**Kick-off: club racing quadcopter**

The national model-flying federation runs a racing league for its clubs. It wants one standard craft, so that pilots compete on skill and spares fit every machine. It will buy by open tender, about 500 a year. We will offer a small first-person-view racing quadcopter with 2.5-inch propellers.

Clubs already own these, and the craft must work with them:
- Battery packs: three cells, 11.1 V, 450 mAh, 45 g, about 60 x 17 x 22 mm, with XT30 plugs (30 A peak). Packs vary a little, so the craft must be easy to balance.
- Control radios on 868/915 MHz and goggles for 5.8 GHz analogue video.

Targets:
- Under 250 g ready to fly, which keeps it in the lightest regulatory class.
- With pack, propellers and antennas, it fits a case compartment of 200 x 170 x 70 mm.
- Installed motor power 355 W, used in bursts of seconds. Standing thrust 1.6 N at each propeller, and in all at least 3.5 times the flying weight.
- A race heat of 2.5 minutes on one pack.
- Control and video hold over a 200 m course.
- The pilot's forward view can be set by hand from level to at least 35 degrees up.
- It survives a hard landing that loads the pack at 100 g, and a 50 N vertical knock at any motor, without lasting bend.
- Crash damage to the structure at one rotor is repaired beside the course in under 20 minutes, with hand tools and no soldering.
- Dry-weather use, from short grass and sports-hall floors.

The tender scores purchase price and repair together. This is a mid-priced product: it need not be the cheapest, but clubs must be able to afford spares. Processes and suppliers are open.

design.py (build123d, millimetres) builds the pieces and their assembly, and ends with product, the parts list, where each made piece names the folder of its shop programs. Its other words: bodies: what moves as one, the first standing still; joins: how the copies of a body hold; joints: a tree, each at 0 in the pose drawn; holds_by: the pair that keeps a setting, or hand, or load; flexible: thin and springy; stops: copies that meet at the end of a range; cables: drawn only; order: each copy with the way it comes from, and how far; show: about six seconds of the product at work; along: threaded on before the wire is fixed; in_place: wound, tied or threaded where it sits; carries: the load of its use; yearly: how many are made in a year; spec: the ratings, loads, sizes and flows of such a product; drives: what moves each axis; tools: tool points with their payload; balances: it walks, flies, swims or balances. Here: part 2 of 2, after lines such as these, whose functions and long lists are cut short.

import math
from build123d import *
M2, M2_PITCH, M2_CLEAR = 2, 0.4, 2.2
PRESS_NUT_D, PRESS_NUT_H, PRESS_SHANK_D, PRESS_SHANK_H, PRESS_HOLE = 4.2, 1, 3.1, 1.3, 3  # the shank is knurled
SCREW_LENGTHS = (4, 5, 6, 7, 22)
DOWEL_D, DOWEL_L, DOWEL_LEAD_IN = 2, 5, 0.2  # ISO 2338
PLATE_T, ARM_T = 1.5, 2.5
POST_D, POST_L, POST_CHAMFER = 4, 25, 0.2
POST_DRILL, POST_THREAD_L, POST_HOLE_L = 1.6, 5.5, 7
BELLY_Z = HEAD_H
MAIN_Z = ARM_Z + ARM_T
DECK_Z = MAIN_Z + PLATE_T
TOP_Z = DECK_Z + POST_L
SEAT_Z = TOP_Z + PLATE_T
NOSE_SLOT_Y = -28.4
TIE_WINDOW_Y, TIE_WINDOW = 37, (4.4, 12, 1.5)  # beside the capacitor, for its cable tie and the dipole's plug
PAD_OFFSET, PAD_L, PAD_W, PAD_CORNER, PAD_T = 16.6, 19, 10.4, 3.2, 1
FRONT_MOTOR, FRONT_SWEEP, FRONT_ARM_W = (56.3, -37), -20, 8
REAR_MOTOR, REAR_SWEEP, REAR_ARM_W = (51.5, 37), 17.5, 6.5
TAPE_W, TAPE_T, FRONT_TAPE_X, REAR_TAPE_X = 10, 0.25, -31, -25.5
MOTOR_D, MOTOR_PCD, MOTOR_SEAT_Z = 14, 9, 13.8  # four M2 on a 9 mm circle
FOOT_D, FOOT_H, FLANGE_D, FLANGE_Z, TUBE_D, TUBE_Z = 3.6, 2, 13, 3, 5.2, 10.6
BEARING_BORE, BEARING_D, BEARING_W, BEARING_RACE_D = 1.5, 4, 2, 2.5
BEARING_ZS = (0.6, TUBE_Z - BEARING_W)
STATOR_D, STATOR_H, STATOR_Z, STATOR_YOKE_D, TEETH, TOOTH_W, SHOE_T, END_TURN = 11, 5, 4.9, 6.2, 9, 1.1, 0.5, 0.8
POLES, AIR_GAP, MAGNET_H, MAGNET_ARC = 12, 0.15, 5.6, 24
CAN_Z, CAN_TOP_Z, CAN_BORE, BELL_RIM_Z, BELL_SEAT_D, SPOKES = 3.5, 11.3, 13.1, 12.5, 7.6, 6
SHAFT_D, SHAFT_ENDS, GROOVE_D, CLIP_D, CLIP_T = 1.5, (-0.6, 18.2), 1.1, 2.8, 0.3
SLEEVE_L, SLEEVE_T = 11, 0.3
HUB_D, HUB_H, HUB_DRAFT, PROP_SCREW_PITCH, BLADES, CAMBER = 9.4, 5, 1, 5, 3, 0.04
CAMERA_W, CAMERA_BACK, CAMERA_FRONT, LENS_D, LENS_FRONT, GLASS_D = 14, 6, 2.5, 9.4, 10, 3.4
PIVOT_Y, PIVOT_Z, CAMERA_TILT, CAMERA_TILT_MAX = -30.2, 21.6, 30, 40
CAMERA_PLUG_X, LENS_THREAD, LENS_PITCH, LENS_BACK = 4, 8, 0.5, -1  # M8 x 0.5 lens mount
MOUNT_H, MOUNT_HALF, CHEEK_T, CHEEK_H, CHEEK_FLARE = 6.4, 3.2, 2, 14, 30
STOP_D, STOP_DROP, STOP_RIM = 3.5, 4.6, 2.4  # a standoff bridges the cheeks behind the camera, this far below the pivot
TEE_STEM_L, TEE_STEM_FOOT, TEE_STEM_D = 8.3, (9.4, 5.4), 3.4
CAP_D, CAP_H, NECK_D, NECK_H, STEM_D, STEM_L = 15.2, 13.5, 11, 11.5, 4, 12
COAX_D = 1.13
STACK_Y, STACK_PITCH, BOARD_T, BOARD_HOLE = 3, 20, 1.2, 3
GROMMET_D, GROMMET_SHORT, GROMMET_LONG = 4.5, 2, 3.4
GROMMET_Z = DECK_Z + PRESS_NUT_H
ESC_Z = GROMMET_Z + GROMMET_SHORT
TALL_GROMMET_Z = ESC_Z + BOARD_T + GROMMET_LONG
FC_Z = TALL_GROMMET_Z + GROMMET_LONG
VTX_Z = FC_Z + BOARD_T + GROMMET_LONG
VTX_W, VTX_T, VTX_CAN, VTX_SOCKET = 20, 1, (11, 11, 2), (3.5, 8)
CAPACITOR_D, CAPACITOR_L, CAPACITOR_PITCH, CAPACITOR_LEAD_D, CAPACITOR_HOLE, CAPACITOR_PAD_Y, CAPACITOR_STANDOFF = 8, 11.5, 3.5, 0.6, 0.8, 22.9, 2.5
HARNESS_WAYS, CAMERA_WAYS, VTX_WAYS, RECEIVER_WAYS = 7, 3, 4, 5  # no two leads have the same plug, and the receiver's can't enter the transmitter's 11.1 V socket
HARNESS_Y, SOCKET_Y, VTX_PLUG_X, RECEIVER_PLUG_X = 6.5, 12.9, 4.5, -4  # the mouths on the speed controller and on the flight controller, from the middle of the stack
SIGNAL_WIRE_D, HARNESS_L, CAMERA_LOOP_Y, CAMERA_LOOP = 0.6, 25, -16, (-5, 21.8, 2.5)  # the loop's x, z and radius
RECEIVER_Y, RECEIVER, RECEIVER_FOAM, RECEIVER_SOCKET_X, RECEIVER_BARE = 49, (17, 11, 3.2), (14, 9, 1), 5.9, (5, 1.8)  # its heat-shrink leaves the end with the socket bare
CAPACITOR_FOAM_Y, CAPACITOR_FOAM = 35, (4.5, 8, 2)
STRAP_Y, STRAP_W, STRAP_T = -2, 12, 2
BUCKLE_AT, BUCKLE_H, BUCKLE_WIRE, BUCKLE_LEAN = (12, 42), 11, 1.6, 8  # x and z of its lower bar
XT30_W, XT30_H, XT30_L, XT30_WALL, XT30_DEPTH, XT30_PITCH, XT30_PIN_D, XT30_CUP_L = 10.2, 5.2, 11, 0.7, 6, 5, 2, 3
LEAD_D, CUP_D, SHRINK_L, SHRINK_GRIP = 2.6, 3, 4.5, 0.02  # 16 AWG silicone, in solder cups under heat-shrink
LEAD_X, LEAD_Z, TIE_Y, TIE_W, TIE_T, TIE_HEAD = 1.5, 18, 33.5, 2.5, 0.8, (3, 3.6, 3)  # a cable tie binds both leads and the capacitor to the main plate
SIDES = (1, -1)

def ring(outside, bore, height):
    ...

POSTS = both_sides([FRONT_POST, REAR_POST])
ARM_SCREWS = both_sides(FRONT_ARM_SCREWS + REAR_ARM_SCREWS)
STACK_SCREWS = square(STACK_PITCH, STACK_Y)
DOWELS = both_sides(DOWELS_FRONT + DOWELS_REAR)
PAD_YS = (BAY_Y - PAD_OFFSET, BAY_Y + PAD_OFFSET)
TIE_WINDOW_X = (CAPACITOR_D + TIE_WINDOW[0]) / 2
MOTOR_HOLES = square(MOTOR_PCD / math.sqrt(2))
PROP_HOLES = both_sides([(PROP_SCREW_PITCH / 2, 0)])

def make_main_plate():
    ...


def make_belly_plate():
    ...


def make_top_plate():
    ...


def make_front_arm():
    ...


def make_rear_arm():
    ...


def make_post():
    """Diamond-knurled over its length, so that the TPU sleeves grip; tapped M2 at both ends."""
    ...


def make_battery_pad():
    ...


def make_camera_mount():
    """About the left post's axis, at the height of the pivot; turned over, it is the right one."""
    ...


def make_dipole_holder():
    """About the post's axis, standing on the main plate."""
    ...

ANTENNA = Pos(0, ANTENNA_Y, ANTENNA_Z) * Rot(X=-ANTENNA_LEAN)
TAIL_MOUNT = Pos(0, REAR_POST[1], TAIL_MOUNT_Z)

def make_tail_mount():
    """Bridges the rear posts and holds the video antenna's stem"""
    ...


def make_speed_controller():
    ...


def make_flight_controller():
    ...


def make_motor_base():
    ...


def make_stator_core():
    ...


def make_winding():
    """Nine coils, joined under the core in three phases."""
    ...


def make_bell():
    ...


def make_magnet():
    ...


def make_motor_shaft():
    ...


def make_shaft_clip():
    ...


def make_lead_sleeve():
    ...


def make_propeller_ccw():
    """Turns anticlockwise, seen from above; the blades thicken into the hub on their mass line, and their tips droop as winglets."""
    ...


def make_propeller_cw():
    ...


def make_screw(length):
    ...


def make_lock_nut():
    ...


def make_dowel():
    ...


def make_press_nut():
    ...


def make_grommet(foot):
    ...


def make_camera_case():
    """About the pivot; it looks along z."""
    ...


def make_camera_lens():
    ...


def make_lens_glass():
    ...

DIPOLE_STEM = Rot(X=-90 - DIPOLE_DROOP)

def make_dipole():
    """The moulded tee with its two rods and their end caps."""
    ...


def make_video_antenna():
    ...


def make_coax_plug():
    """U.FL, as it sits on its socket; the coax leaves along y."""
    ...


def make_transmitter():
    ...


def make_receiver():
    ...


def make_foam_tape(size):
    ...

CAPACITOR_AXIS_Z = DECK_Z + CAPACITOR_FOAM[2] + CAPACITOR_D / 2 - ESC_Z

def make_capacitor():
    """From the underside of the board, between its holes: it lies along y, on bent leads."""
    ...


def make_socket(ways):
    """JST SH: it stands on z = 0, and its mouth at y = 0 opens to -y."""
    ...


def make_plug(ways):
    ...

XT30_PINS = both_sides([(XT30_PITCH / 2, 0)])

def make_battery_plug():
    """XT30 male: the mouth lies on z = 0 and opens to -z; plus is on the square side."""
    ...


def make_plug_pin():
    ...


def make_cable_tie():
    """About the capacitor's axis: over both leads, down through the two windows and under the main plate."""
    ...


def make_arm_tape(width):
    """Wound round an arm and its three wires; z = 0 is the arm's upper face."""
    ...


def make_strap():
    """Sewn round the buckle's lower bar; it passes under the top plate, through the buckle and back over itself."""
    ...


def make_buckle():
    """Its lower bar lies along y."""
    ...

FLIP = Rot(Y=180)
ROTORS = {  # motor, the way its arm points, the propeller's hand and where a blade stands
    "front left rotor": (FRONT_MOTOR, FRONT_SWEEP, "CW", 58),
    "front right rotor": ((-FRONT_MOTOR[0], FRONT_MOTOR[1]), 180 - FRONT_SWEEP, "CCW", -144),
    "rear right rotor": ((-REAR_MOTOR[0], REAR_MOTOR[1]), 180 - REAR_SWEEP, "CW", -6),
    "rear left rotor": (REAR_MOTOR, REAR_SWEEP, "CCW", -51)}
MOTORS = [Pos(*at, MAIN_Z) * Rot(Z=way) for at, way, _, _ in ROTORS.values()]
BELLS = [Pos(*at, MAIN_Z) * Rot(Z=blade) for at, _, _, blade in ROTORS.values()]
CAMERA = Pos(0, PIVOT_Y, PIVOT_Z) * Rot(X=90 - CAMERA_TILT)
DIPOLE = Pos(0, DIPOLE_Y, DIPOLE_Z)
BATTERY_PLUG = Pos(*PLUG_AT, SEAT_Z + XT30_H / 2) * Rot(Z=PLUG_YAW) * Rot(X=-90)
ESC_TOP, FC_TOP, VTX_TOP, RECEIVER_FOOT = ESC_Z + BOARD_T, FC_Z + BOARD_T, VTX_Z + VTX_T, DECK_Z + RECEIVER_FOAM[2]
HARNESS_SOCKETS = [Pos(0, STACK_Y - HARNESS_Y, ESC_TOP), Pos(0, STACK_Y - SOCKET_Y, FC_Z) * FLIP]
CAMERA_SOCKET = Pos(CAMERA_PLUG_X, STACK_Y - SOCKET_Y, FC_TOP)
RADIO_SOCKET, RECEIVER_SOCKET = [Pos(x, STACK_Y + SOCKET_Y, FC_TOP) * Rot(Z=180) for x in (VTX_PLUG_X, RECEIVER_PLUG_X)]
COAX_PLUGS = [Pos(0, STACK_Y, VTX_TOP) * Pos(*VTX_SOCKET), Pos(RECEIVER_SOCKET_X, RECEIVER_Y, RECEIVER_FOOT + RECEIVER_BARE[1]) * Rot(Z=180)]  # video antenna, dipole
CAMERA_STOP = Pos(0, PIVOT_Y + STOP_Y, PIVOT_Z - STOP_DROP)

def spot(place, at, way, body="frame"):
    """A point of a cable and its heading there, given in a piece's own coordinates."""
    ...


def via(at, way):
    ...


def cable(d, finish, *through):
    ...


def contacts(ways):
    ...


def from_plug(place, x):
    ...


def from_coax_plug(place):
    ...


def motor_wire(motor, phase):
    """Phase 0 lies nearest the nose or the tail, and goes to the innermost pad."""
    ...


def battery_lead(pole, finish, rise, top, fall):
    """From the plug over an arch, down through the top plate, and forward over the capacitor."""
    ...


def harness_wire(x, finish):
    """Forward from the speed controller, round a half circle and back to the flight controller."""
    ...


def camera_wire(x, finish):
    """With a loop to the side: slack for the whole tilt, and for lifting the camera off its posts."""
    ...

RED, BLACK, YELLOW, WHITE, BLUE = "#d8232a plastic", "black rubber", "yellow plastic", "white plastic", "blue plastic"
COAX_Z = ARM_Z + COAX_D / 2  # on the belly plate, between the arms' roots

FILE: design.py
# Supply rails
#   11.1 V (12.6 V full), 30 A peak: three-cell pack > XT30 > 16 AWG leads > capacitor and shunts > speed controller; 0.5 A of it goes up the harness
#     four motors at their peak would take 32 A: the flight controller reads the shunts, and holds the throttle back to the plug's 30 A
#   3.3 V, 40 mA: step-down converter on the speed controller, for its four microcontrollers and the shunts' amplifier
#   5 V, 1 A: step-down converter on the flight controller, for camera and receiver
#   3.3 V, 150 mA: regulator on the flight controller, fed through diodes from the 5 V or from USB, for processor, inertial sensor and video overlay
#   such craft have no fuse: the flight controller measures the pack's volts and current, and warns in the video
# Loads
#   four motors, 8 A peak each (20 A blocked): a gate driver and three half bridges of 60 A switches a motor, three wires along each arm;
#     both switches of a bridge are pulsed in turn, which brakes; the back-EMF is sensed through the same wires
#   speed controller: seven-wire harness to the flight controller (11.1 V, ground, current signal, four throttle lines)
#   camera, 5 V 0.12 A: three wires from the flight controller's front socket (5 V, ground, video)
#   video transmitter, 11.1 V 0.25 A: four wires from the four-way rear socket (11.1 V, ground, video, control); coax from its U.FL socket to the tail antenna
#   receiver, 5 V 0.1 A: four wires from the five-way rear socket (5 V, ground, serial both ways); coax from its U.FL socket under the main plate to the dipole
#   stop: the radio's disarm switch, or loss of its signal, stops all four motors; pulling the XT30 isolates
CABLES = [
    *[motor_wire(motor, phase) for motor in range(4) for phase in range(3)],
    battery_lead(1, RED, (7.2, 27.5, 45), (3, 35, 54.3), (-1.4, 42, 44)),
    battery_lead(-1, BLACK, (4.4, 30, 45), (4.8, 38.4, 53), (1.3, 45.4, 43)),
    *[harness_wire(x, finish) for x, finish in zip(contacts(HARNESS_WAYS), (RED, BLACK, BLUE, WHITE, WHITE, WHITE, WHITE))],
    *[camera_wire(x, finish) for x, finish in zip(contacts(CAMERA_WAYS), (RED, BLACK, YELLOW))],
    *[cable(SIGNAL_WIRE_D, finish, from_plug(RADIO_SOCKET, x), via((VTX_PLUG_X - x - 1, 23.5, 21.5 + 0.5 * x), (-0.4, 0.6, 0.5)), via((-3 - x, 21, 26.5), (-0.2, -1, 0.1)),
            via((-3 - x, STACK_Y + VTX_W / 2 - 1, VTX_TOP + SIGNAL_WIRE_D / 2), (0, -1, -0.2))) for x, finish in zip(contacts(VTX_WAYS), (RED, BLACK, YELLOW, WHITE))],
    *[cable(SIGNAL_WIRE_D, finish, from_plug(RECEIVER_SOCKET, x), via((-8 - x, 30, 18), (0, 1, -0.5)), via((-6 - x, RECEIVER_Y - RECEIVER[1] / 2, RECEIVER_FOOT + RECEIVER[2] / 2), (0, 1, 0)))
      for x, finish in zip(contacts(RECEIVER_WAYS), (RED, BLACK, YELLOW, WHITE))],
    cable(COAX_D, BLACK, from_coax_plug(COAX_PLUGS[0]), via((5.5, TIE_Y, 23.5), (0, 1, -0.2)), via((2.5, 49, 16.5), (-0.35, 1, -0.35)), via((0, 56, 15.2), (0, 1, 0)), spot(ANTENNA, (0, 0, -STEM_L), (0, 0, 1))),
    cable(COAX_D, BLACK, from_coax_plug(COAX_PLUGS[1]), via((TIE_WINDOW_X + 0.3, TIE_WINDOW_Y + 2.5, MAIN_Z + PLATE_T / 2), (0, -0.6, -1)), via((4.5, TIE_Y, COAX_Z), (-0.6, -1, 0)),
          via((0, 25, COAX_Z), (0, -1, 0)), via((0, NOSE_SLOT_Y, COAX_Z), (0, -1, 0)), spot(DIPOLE * DIPOLE_STEM, (0, 0, TEE_STEM_L), (0, 0, -1)))]


# ======== the product
def copies(name, count, first=1):
    return [f"{name}-{first + k}" for k in range(count)]


def thread(start, end, male=False, d=M2, pitch=M2_PITCH):
    return {"male": male, "d": d, "pitch": pitch, "from": list(start), "to": list(end)}


def bought(name, material, finish, grams, *threads):
    return {"bought": name, "material": material, "finish": finish, "grams": grams, **({"threads": list(threads)} if threads else {})}


def button_head(length, locked=True):
    return bought(f"button head socket screw M2x{length}" + " with nylon thread lock patch" * locked, "stainless steel", "stainless steel", round(0.055 + 0.02 * length, 2), thread((0, 0, 0), (0, 0, -length), True))


def stator_of(k):
    return [f"{name}-{k}" for name in ("Motor base", "Stator core", "Stator winding", "Lead sleeve")] + copies("Bearing outer ring", 2, 2 * k - 1)


def bell_of(k):
    return [f"{name}-{k}" for name in ("Motor bell", "Flux ring", "Motor shaft", "Shaft washer", "Shaft clip")] + copies("Bearing inner ring", 2, 2 * k - 1) + copies("Rotor magnet", POLES, POLES * (k - 1) + 1)


def put(names, way, travel):
    return {"put": names, "from": list(way), "travel": travel}


MOTOR = "brushless outrunner motor 1105, 5000 KV, 11.1 V, 8 A peak, shaft 1.5"
NANO_CAMERA, XT30, STRAP = "nano FPV camera 14 x 14, 2.1 mm lens, brass M2 inserts, 5 V 0.6 W", "XT30 plug, male, 30 A", "hook-and-loop battery strap 12 x 130 with buckle"
ALLOY = {"material": "aluminium 7075-T6", "finish": "#1b1b1d anodised"}
TPU = {"material": "TPU", "finish": "#3fd02c plastic"}
PROPELLERS = ["Propeller CW-1", "Propeller CCW-1", "Propeller CW-2", "Propeller CCW-2"]
CAMERA_PARTS = ["Camera case-1", "Camera lens-1", "Lens glass-1"]
CAMERA_MOUNTS = copies("Camera mount", 2)
UP, DOWN = (0, 0, 1), (0, 0, -1)
ROTOR_RPM, MOTOR_AMPS, THRUST_N, PACK_VOLTS, PACK_KG = 45000, 8, 1.6, 11.1, 0.045  # top speed is reached in fast flight; standing, 7.4 A gives this thrust at 33,000 rpm
CRASH_G = 100  # what the pack meets in a hard landing
SPIN = {name: -1 if hand == "CW" else 1 for name, (_, _, hand, _) in ROTORS.items()}

product = {
    "name": "2.5-inch racing quadcopter",
    "yearly": 500,
    "pieces": {
        "Main plate": {"folder": "main_plate", **ALLOY},
        "Belly plate": {"folder": "belly_plate", **ALLOY},
        "Top plate": {"folder": "top_plate", **ALLOY},
        "Front arm": {"folder": "front_arm", **ALLOY},
        "Rear arm": {"folder": "rear_arm", **ALLOY},
        "Post": {"folder": "post", "material": "aluminium 6061-T6", "finish": "#7d7368 anodised", "threads": [thread((0, 0, 0), (0, 0, POST_THREAD_L)), thread((0, 0, POST_L), (0, 0, POST_L - POST_THREAD_L))]},
        "Battery pad": {"folder": "battery_pad", "material": "rubber", "finish": "#33363d plastic"},
        "Camera mount": {"folder": "camera_mount", **TPU},
        "Dipole holder": {"folder": "dipole_holder", **TPU},
        "Tail mount": {"folder": "tail_mount", **TPU},
        "Speed controller": {"folder": "speed_controller", "material": "FR4", "finish": "black plastic"},
        "Flight controller": {"folder": "flight_controller", "material": "FR4", "finish": "black plastic"},
        "Motor base": bought(MOTOR, "aluminium 7075", "black anodised", 0.7, *[thread((*at, 0), (*at, FLANGE_Z)) for at in MOTOR_HOLES]),
        "Stator core": bought(MOTOR, "electrical steel", "#3d6b4a paint", 1.45),
        "Stator winding": bought(MOTOR, "copper", "copper", 0.9),
        "Lead sleeve": bought(MOTOR, "heat-shrink tube", "black plastic", 0.04),
        "Bearing outer ring": bought(MOTOR, "bearing steel", "steel", 0.08),
        "Bearing inner ring": bought(MOTOR, "bearing steel", "steel", 0.04),
        "Motor bell": bought(MOTOR, "aluminium 7075", "black anodised", 0.5, *[thread((*at, MOTOR_SEAT_Z), (*at, CAN_TOP_Z)) for at in PROP_HOLES]),
        "Flux ring": bought(MOTOR, "mild steel", "black paint", 1.1),
        "Rotor magnet": bought(MOTOR, "neodymium", "nickel", 0.09),
        "Motor shaft": bought(MOTOR, "hardened stainless steel", "stainless steel", 0.25),
        "Shaft washer": bought(MOTOR, "brass", "brass", 0.01),
        "Shaft clip": bought(MOTOR, "spring steel", "blackened steel", 0.01),
        **{f"Propeller {hand}": bought(f"three-blade propeller 2540, 64 mm, T-mount, {hand}", "PC", "#cdf00a plastic", 0.85) for hand in ("CW", "CCW")},
        "Arm screw": button_head(7),
        "Propeller screw": button_head(7),
        "Post screw": button_head(6),
        "Motor screw": button_head(5),
        "Camera screw": button_head(4),
        "Stop screw": button_head(5),
        "Stack screw": button_head(22, locked=False),
        "Press nut": bought("knurled press nut M2 for 1.5 mm plate", "steel", "blackened steel", 0.12, thread((0, 0, -PRESS_SHANK_H), (0, 0, PRESS_NUT_H))),
        "Dowel": {"bought": f"ISO2338 {DOWEL_D}x{DOWEL_L}"},
        "Lock nut": {"bought": "ISO10511 M2"},
        "Stop standoff": bought("aluminium round standoff M2 x 14, female-female", "aluminium", "black anodised", 0.27, thread((0, 0, 0), (0, 0, CAMERA_W))),
        "Grommet": bought("anti-vibration grommet M2 x 6.6 for a 3 mm hole", "silicone", "#2f6fd0 plastic", 0.08),
        "Tall grommet": bought("anti-vibration grommet M2 x 8 for a 3 mm hole", "silicone", "#2f6fd0 plastic", 0.1),
        "Capacitor": bought("low-ESR electrolytic capacitor 330 uF 25 V, 8 x 11.5", "aluminium", "#22262e plastic", 0.9),
        "Harness socket": bought("JST SH socket, 7 ways, SM07B-SRSS-TB", "nylon", WHITE, 0.11),
        "Harness plug": bought("JST SH plug, 7 ways, SHR-07V-S", "nylon", WHITE, 0.07),
        "Camera socket": bought("JST SH socket, 3 ways, SM03B-SRSS-TB", "nylon", WHITE, 0.06),
        "Camera plug": bought("JST SH plug, 3 ways, SHR-03V-S", "nylon", WHITE, 0.03),
        "Radio socket": bought("JST SH socket, 4 ways, SM04B-SRSS-TB", "nylon", WHITE, 0.07),
        "Radio plug": bought("JST SH plug, 4 ways, SHR-04V-S", "nylon", WHITE, 0.04),
        "Receiver socket": bought("JST SH socket, 5 ways, SM05B-SRSS-TB", "nylon", WHITE, 0.08),
        "Receiver plug": bought("JST SH plug, 5 ways, SHR-05V-S", "nylon", WHITE, 0.05),
        "Coax plug": bought("U.FL plug, crimped on the antenna's 1.13 mm coax", "brass", "gold", 0.04),
        "Video transmitter": bought("5.8 GHz video transmitter module, 25 to 400 mW, 7 to 26 V, U.FL, holes 20 x 20", "FR4", "#8d9298 paint", 2.4),
        "Receiver": bought("868/915 MHz nano receiver in heat-shrink, U.FL, 5 V", "FR4", "black plastic", 0.6),
        "Foam tape": bought("double-sided foam tape, 1 mm", "foam", "dark grey plastic", 0.03),
        "Capacitor foam": bought("double-sided foam tape, 2 mm", "foam", "dark grey plastic", 0.02),
        "Dipole antenna": bought("868/915 MHz T dipole antenna with coax", "rubber", BLACK, 3.4),
        "Video antenna": bought("5.8 GHz circular-polarised antenna with stem and coax", "ABS", "#8ee04a plastic", 2.8),
        "Camera case": bought(NANO_CAMERA, "ABS", "black plastic", 1.9, *[thread((side * CAMERA_W / 2, 0, 0), (side * (CAMERA_W / 2 - 2.5), 0, 0)) for side in SIDES],
                              thread((0, 0, CAMERA_FRONT + 1.5), (0, 0, LENS_BACK - 2), False, LENS_THREAD, LENS_PITCH)),
        "Camera lens": bought(NANO_CAMERA, "aluminium", "black anodised", 1.5, thread((0, 0, 6), (0, 0, LENS_BACK), True, LENS_THREAD, LENS_PITCH)),
        "Lens glass": bought(NANO_CAMERA, "glass", "#1c2140 paint", 0.02),
        "Battery plug": bought(XT30, "nylon", "#f0b030 plastic", 0.4),
        "Plug pin": bought(XT30, "brass", "gold", 0.25),
        "Pin sleeve": bought("heat-shrink tube, 3.5 mm", "polyolefin", "black plastic", 0.02),
        "Cable tie": {**bought("cable tie 2.5 x 100", "nylon", "black plastic", 0.1), "flexible": True},
        "Battery strap": {**bought(STRAP, "fabric", "black fabric", 1.3), "flexible": True},
        "Buckle": bought(STRAP, "steel", "chrome", 0.8),
        "Front arm tape": {**bought("cloth tape, 10 mm", "fabric", "black fabric", 0.05), "flexible": True},
        "Rear arm tape": {**bought("cloth tape, 10 mm", "fabric", "black fabric", 0.05), "flexible": True}},
    "bodies": {
        "frame": ["Main plate-1"],
        **{name: [*bell_of(k), PROPELLERS[k - 1], *copies("Propeller screw", 2, 2 * k - 1)] for k, name in enumerate(ROTORS, 1)},
        "camera": [*CAMERA_PARTS, *copies("Camera screw", 2)]},
    "joins": [
        *[[nut, "Main plate-1", "press"] for nut in copies("Press nut", 12)],
        *[[dowel, "Main plate-1", "glue"] for dowel in copies("Dowel", 8)],  # retaining compound; the arms slip off them for a change
        *[[sleeve, post, "press"] for pair in (CAMERA_MOUNTS, copies("Dipole holder", 2)) for sleeve, post in zip(pair, copies("Post", 2))],
        *[["Dipole antenna-1", holder, "press"] for holder in copies("Dipole holder", 2)],
        *[["Tail mount-1", held, "press"] for held in ("Post-3", "Post-4", "Video antenna-1")],
        *[[pad, "Top plate-1", "glue"] for pad in copies("Battery pad", 2)],
        ["Lens glass-1", "Camera lens-1", "glue"], ["Camera lens-1", "Camera case-1", "glue"],  # locked once it is focused
        ["Foam tape-1", "Main plate-1", "glue"], ["Receiver-1", "Foam tape-1", "glue"], ["Capacitor foam-1", "Main plate-1", "glue"],
        *[[f"{end} arm tape-{k}", f"{end} arm-{k}", "glue"] for end in ("Front", "Rear") for k in (1, 2)],
        *[[part, "Speed controller-1", "solder"] for part in ("Capacitor-1", "Harness socket-1")],
        *[[part, "Flight controller-1", "solder"] for part in ("Harness socket-2", "Camera socket-1", "Radio socket-1", "Receiver socket-1")],
        *[[f"{kind} plug-{k}", f"{kind} socket-{k}", "press"] for kind, k in (("Harness", 1), ("Harness", 2), ("Camera", 1), ("Radio", 1), ("Receiver", 1))],  # plugged in by hand, and kept by their friction ribs
        ["Coax plug-1", "Video transmitter-1", "press"], ["Coax plug-2", "Receiver-1", "press"],  # pressed on by a fingertip
        *[[sleeve, pin, "press"] for sleeve, pin in zip(copies("Pin sleeve", 2), copies("Plug pin", 2))],  # shrunk on with hot air
        ["Cable tie-1", "Main plate-1", "tie"],
        ["Battery strap-1", "Top plate-1", "tie"],  # threaded through the two slots, along which it slides
        ["Battery plug-1", "Top plate-1", "rests"]],  # it hangs on its leads, and lies here while no pack is fitted
    "joints": [
        *[{"name": name, "type": "hinge", "on": "frame", "moves": name, "at": list(place.position), "axis": [0, 0, 1]} for name, place in zip(ROTORS, MOTORS)],
        {"name": "camera tilt", "type": "hinge", "on": "frame", "moves": "camera", "at": [0, PIVOT_Y, PIVOT_Z], "axis": [-1, 0, 0], "range": [-CAMERA_TILT, CAMERA_TILT_MAX - CAMERA_TILT],
         "holds_by": [CAMERA_MOUNTS[0], "Camera case-1"]}],
    "stops": [{"joint": "camera tilt", "at": -CAMERA_TILT, "between": ["Camera case-1", "Stop standoff-1"]},
              {"joint": "camera tilt", "at": CAMERA_TILT_MAX - CAMERA_TILT, "between": ["Camera lens-1", "Top plate-1"]}],
    "drives": [{"joint": name, "by": [f"Stator core-{k}", f"Flux ring-{k}"], "rated": 0.007, "peak": 0.0143, "speed": 6 * ROTOR_RPM} for k, name in enumerate(ROTORS, 1)],
    "tools": [{"on": "Top plate-1", "at": [0, STACK_Y, SEAT_Z + PAD_T], "payload_kg": PACK_KG}],  # the pack is slid forward until the craft balances
    "balances": True,
    "cables": CABLES,
    "order": [
        put(["Main plate-1"], UP, 10),
        put(copies("Press nut", 12), UP, 10),
        put(copies("Dowel", 8), UP, 10),
        put(copies("Stack screw", 4), DOWN, 25),
        put(copies("Post", 4), UP, 10),
        put(copies("Post screw", 4), DOWN, 10),
        put(["Foam tape-1", "Capacitor foam-1"], UP, 30),
        put(["Receiver-1"], UP, 30),
        {"group": "dipole", "steps": [put(["Dipole antenna-1"], UP, 10), *[{"put": [holder], "along": "Dipole antenna-1"} for holder in copies("Dipole holder", 2)]]},
        put(["@dipole"], UP, 35),
        put(["Coax plug-2"], UP, 10),  # its coax is laid along the bare underside, and comes up through the window beside the receiver
        put(copies("Front arm", 2) + copies("Rear arm", 2), DOWN, 10),
        put(["Belly plate-1"], DOWN, 10),
        put(copies("Arm screw", 8), DOWN, 10),
        *[put(stator_of(k) + bell_of(k), UP, 20) for k in range(1, 5)],
        put(copies("Motor screw", 16), DOWN, 10),
        {"group": "speed controller", "steps": [put(["Speed controller-1"], UP, 10), put(["Harness socket-1"], UP, 10), put(["Capacitor-1"], UP, 10), put(["Harness plug-1"], (0, -1, 0), 4),
                                                put(copies("Grommet", 4), UP, 10)]},
        put(["@speed controller"], UP, 30),
        {"group": "flight controller", "steps": [put(["Flight controller-1"], UP, 10), put(["Harness socket-2"], DOWN, 10), put(["Camera socket-1", "Radio socket-1", "Receiver socket-1"], UP, 10),
                                                 put(copies("Tall grommet", 4), DOWN, 10)]},
        put(["@flight controller"], UP, 30),
        put(["Harness plug-2", "Camera plug-1"], (0, -1, 0), 5),
        put(["Radio plug-1", "Receiver plug-1"], (0, 1, 0), 5),
        put(["Video transmitter-1"], UP, 30),
        put(copies("Lock nut", 4), UP, 10),
        {"group": "camera", "steps": [put(CAMERA_PARTS, UP, 10), put(["Stop standoff-1"], (0, 1, 0), 10),
                                      *[put([part], (side, 0, 0), 10) for side, *parts in zip(SIDES, CAMERA_MOUNTS, copies("Camera screw", 2), copies("Stop screw", 2)) for part in parts]]},
        put(["@camera"], UP, 25),
        put(["Tail mount-1"], UP, 20),
        put(["Video antenna-1"], spot(ANTENNA, (0, 0, 0), UP)[2], 20),
        put(["Coax plug-1"], UP, 10),
        {"put": copies("Front arm tape", 2) + copies("Rear arm tape", 2), "in_place": "wound"},
        {"put": ["Cable tie-1"], "in_place": "tied"},
        put(["Top plate-1"], UP, 30),
        put(copies("Post screw", 4, 5), UP, 10),
        put(copies("Battery pad", 2), UP, 10),
        {"group": "plug", "steps": [put(["Battery plug-1", *copies("Plug pin", 2)], UP, 10), put(copies("Pin sleeve", 2), spot(BATTERY_PLUG, (0, 0, 0), UP)[2], 6)]},
        put(["@plug"], UP, 10),  # it is soldered to its leads with the speed controller, and comes up through the top plate's window
        {"put": ["Battery strap-1", "Buckle-1"], "in_place": "threaded"},
        put(PROPELLERS, UP, 10),
        put(copies("Propeller screw", 8), UP, 10)],
    "show": [
        {"move": {"camera tilt": -CAMERA_TILT}, "seconds": 0.8},
        {"move": {"camera tilt": 0}, "seconds": 0.7},
        {"move": {name: 360 * way for name, way in SPIN.items()}, "seconds": 1.2, "steady": True},
        {"move": {name: 1440 * way for name, way in SPIN.items()}, "seconds": 1.8, "steady": True},
        {"move": {name: (2880 if "left" in name else 2160) * way for name, way in SPIN.items()}, "seconds": 1.8, "steady": True}],
    "carries": [{"on": copies("Battery pad", 2), "newtons": CRASH_G * 9.81 * PACK_KG}],
    "spec": {
        "grams": 90,
        "size": [None, None, 57], "volts": PACK_VOLTS,
        "watts": round(len(ROTORS) * MOTOR_AMPS * PACK_VOLTS),  # for seconds only, with the motors in the propellers' wash; a flight takes about 75 W on average
        "loads": [{"on": propeller, "newtons": THRUST_N, "way": list(UP), "at": list(place.position + Vector(0, 0, MOTOR_SEAT_Z))} for propeller, place in zip(PROPELLERS, MOTORS)]}}

if __name__ == "__main__":
    screw = {length: make_screw(length) for length in SCREW_LENGTHS}
    front_arm, rear_arm, post, pad = make_front_arm(), make_rear_arm(), make_post(), make_battery_pad()
    propeller_cw, propeller_ccw, dipole_holder = make_propeller_cw(), make_propeller_ccw(), make_dipole_holder()
    base, core, winding, sleeve = make_motor_base(), make_stator_core(), make_winding(), make_lead_sleeve()
    bell, magnet, shaft, clip = make_bell(), make_magnet(), make_motor_shaft(), make_shaft_clip()
    flux_ring, washer = ring(MOTOR_D, CAN_BORE, CAN_TOP_Z - CAN_Z), ring(BEARING_RACE_D, SHAFT_D, BEARING_ZS[0] - CLIP_T)
    outer_ring, inner_ring = ring(BEARING_D, BEARING_RACE_D + 0.1, BEARING_W), ring(BEARING_RACE_D, BEARING_BORE, BEARING_W)
    lock_nut, press_nut, dowel, coax_plug, camera_mount = make_lock_nut(), make_press_nut(), make_dowel(), make_coax_plug(), make_camera_mount()
    grommet, tall_grommet = make_grommet(GROMMET_SHORT), make_grommet(GROMMET_LONG)
    harness_socket, harness_plug = make_socket(HARNESS_WAYS), make_plug(HARNESS_WAYS)
    front_tape, rear_tape = make_arm_tape(FRONT_ARM_W), make_arm_tape(REAR_ARM_W)
    plug_pin, pin_sleeve = make_plug_pin(), ring(CUP_D + 2 * SLEEVE_T, CUP_D - SHRINK_GRIP, SHRINK_L)
    assembly = Compound(children=[
        Pos(Z=MAIN_Z) * make_main_plate(),  # Main plate-1
        Pos(Z=BELLY_Z) * make_belly_plate(),  # Belly plate-1
        Pos(Z=TOP_Z) * make_top_plate(),  # Top plate-1
        MOTORS[0] * Pos(Z=-ARM_T) * front_arm,  # Front arm-1
        MOTORS[1] * Rot(X=180) * front_arm,  # Front arm-2
        MOTORS[2] * Rot(X=180) * rear_arm,  # Rear arm-1
        MOTORS[3] * Pos(Z=-ARM_T) * rear_arm,  # Rear arm-2
        *[Pos(*at, DECK_Z) * post for at in POSTS],  # Post
        *[Pos(*at, DECK_Z) * press_nut for at in ARM_SCREWS + STACK_SCREWS],  # Press nut
        *[Pos(*at, DECK_Z - DOWEL_L) * dowel for at in DOWELS],  # Dowel
        *[Pos(*at, BELLY_Z) * FLIP * screw[7] for at in ARM_SCREWS],  # Arm screw
        *[Pos(*at, MAIN_Z) * FLIP * screw[6] for at in POSTS],  # Post screw
        *[Pos(*at, SEAT_Z) * screw[6] for at in POSTS],  # Post screw
        *[Pos(0, y, SEAT_Z) * pad for y in PAD_YS],  # Battery pad
        *[at * base for at in MOTORS],  # Motor base
        *[at * Pos(Z=STATOR_Z) * core for at in MOTORS],  # Stator core
        *[at * Pos(Z=STATOR_Z) * winding for at in MOTORS],  # Stator winding
        *[at * sleeve for at in MOTORS],  # Lead sleeve
        *[at * Pos(Z=z) * outer_ring for at in MOTORS for z in BEARING_ZS],  # Bearing outer ring
        *[at * Pos(Z=z) * inner_ring for at in BELLS for z in BEARING_ZS],  # Bearing inner ring
        *[at * bell for at in BELLS],  # Motor bell
        *[at * Pos(Z=CAN_Z) * flux_ring for at in BELLS],  # Flux ring
        *[at * Rot(Z=360 * k / POLES) * magnet for at in BELLS for k in range(POLES)],  # Rotor magnet
        *[at * shaft for at in BELLS],  # Motor shaft
        *[at * Pos(Z=CLIP_T) * washer for at in BELLS],  # Shaft washer
        *[at * clip for at in BELLS],  # Shaft clip
        *[at * Pos(*hole, -ARM_T) * FLIP * screw[5] for at in MOTORS for hole in MOTOR_HOLES],  # Motor screw
        *[at * Pos(Z=MOTOR_SEAT_Z) * propeller_cw for at in BELLS[0::2]],  # Propeller CW
        *[at * Pos(Z=MOTOR_SEAT_Z) * propeller_ccw for at in BELLS[1::2]],  # Propeller CCW
        *[at * Pos(*hole, MOTOR_SEAT_Z + HUB_H) * screw[7] for at in BELLS for hole in PROP_HOLES],  # Propeller screw
        *[at * Pos(FRONT_TAPE_X) * front_tape for at in MOTORS[:2]],  # Front arm tape
        *[at * Pos(REAR_TAPE_X) * rear_tape for at in MOTORS[2:]],  # Rear arm tape
        *[Pos(*at, MAIN_Z) * FLIP * screw[22] for at in STACK_SCREWS],  # Stack screw
        *[Pos(*at, GROMMET_Z) * grommet for at in STACK_SCREWS],  # Grommet
        *[Pos(*at, TALL_GROMMET_Z) * tall_grommet for at in STACK_SCREWS],  # Tall grommet
        *[Pos(*at, VTX_TOP) * lock_nut for at in STACK_SCREWS],  # Lock nut
        Pos(0, STACK_Y, ESC_Z) * make_speed_controller(),  # Speed controller-1
        Pos(0, STACK_Y, FC_Z) * make_flight_controller(),  # Flight controller-1
        Pos(0, STACK_Y + CAPACITOR_PAD_Y, ESC_Z) * make_capacitor(),  # Capacitor-1
        *[at * harness_socket for at in HARNESS_SOCKETS],  # Harness socket
        *[at * harness_plug for at in HARNESS_SOCKETS],  # Harness plug
        CAMERA_SOCKET * make_socket(CAMERA_WAYS),  # Camera socket-1
        CAMERA_SOCKET * make_plug(CAMERA_WAYS),  # Camera plug-1
        RADIO_SOCKET * make_socket(VTX_WAYS),  # Radio socket-1
        RADIO_SOCKET * make_plug(VTX_WAYS),  # Radio plug-1
        RECEIVER_SOCKET * make_socket(RECEIVER_WAYS),  # Receiver socket-1
        RECEIVER_SOCKET * make_plug(RECEIVER_WAYS),  # Receiver plug-1
        Pos(0, STACK_Y, VTX_Z) * make_transmitter(),  # Video transmitter-1
        *[at * coax_plug for at in COAX_PLUGS],  # Coax plug
        Pos(0, RECEIVER_Y, DECK_Z) * make_foam_tape(RECEIVER_FOAM),  # Foam tape-1
        Pos(0, CAPACITOR_FOAM_Y, DECK_Z) * make_foam_tape(CAPACITOR_FOAM),  # Capacitor foam-1
        Pos(0, RECEIVER_Y, RECEIVER_FOOT) * make_receiver(),  # Receiver-1
        *[Pos(*at, DECK_Z) * dipole_holder for at in POSTS[:2]],  # Dipole holder
        DIPOLE * make_dipole(),  # Dipole antenna-1
        Pos(*POSTS[0], PIVOT_Z) * camera_mount,  # Camera mount-1
        Pos(*POSTS[1], PIVOT_Z) * FLIP * camera_mount,  # Camera mount-2
        CAMERA_STOP * Rot(Y=90) * Pos(Z=-CAMERA_W / 2) * ring(STOP_D, M2, CAMERA_W),  # Stop standoff-1
        *[CAMERA_STOP * Rot(Y=90 * side) * Pos(Z=CAMERA_W / 2 + CHEEK_T) * screw[5] for side in SIDES],  # Stop screw
        CAMERA * make_camera_case(),  # Camera case-1
        CAMERA * make_camera_lens(),  # Camera lens-1
        CAMERA * make_lens_glass(),  # Lens glass-1
        *[CAMERA * Rot(Y=90 * side) * Pos(Z=CAMERA_W / 2 + CHEEK_T) * screw[4] for side in SIDES],  # Camera screw
        TAIL_MOUNT * make_tail_mount(),  # Tail mount-1
        ANTENNA * make_video_antenna(),  # Video antenna-1
        BATTERY_PLUG * make_battery_plug(),  # Battery plug-1
        *[BATTERY_PLUG * Pos(*at) * plug_pin for at in XT30_PINS],  # Plug pin
        *[BATTERY_PLUG * Pos(*at, XT30_L) * pin_sleeve for at in XT30_PINS],  # Pin sleeve
        Pos(0, TIE_Y, ESC_Z + CAPACITOR_AXIS_Z) * make_cable_tie(),  # Cable tie-1
        Pos(Y=STRAP_Y) * make_strap(),  # Battery strap-1
        Pos(BUCKLE_AT[0], STRAP_Y + STRAP_W / 2, BUCKLE_AT[1]) * Rot(Y=-BUCKLE_LEAN) * make_buckle(),  # Buckle-1
    ])
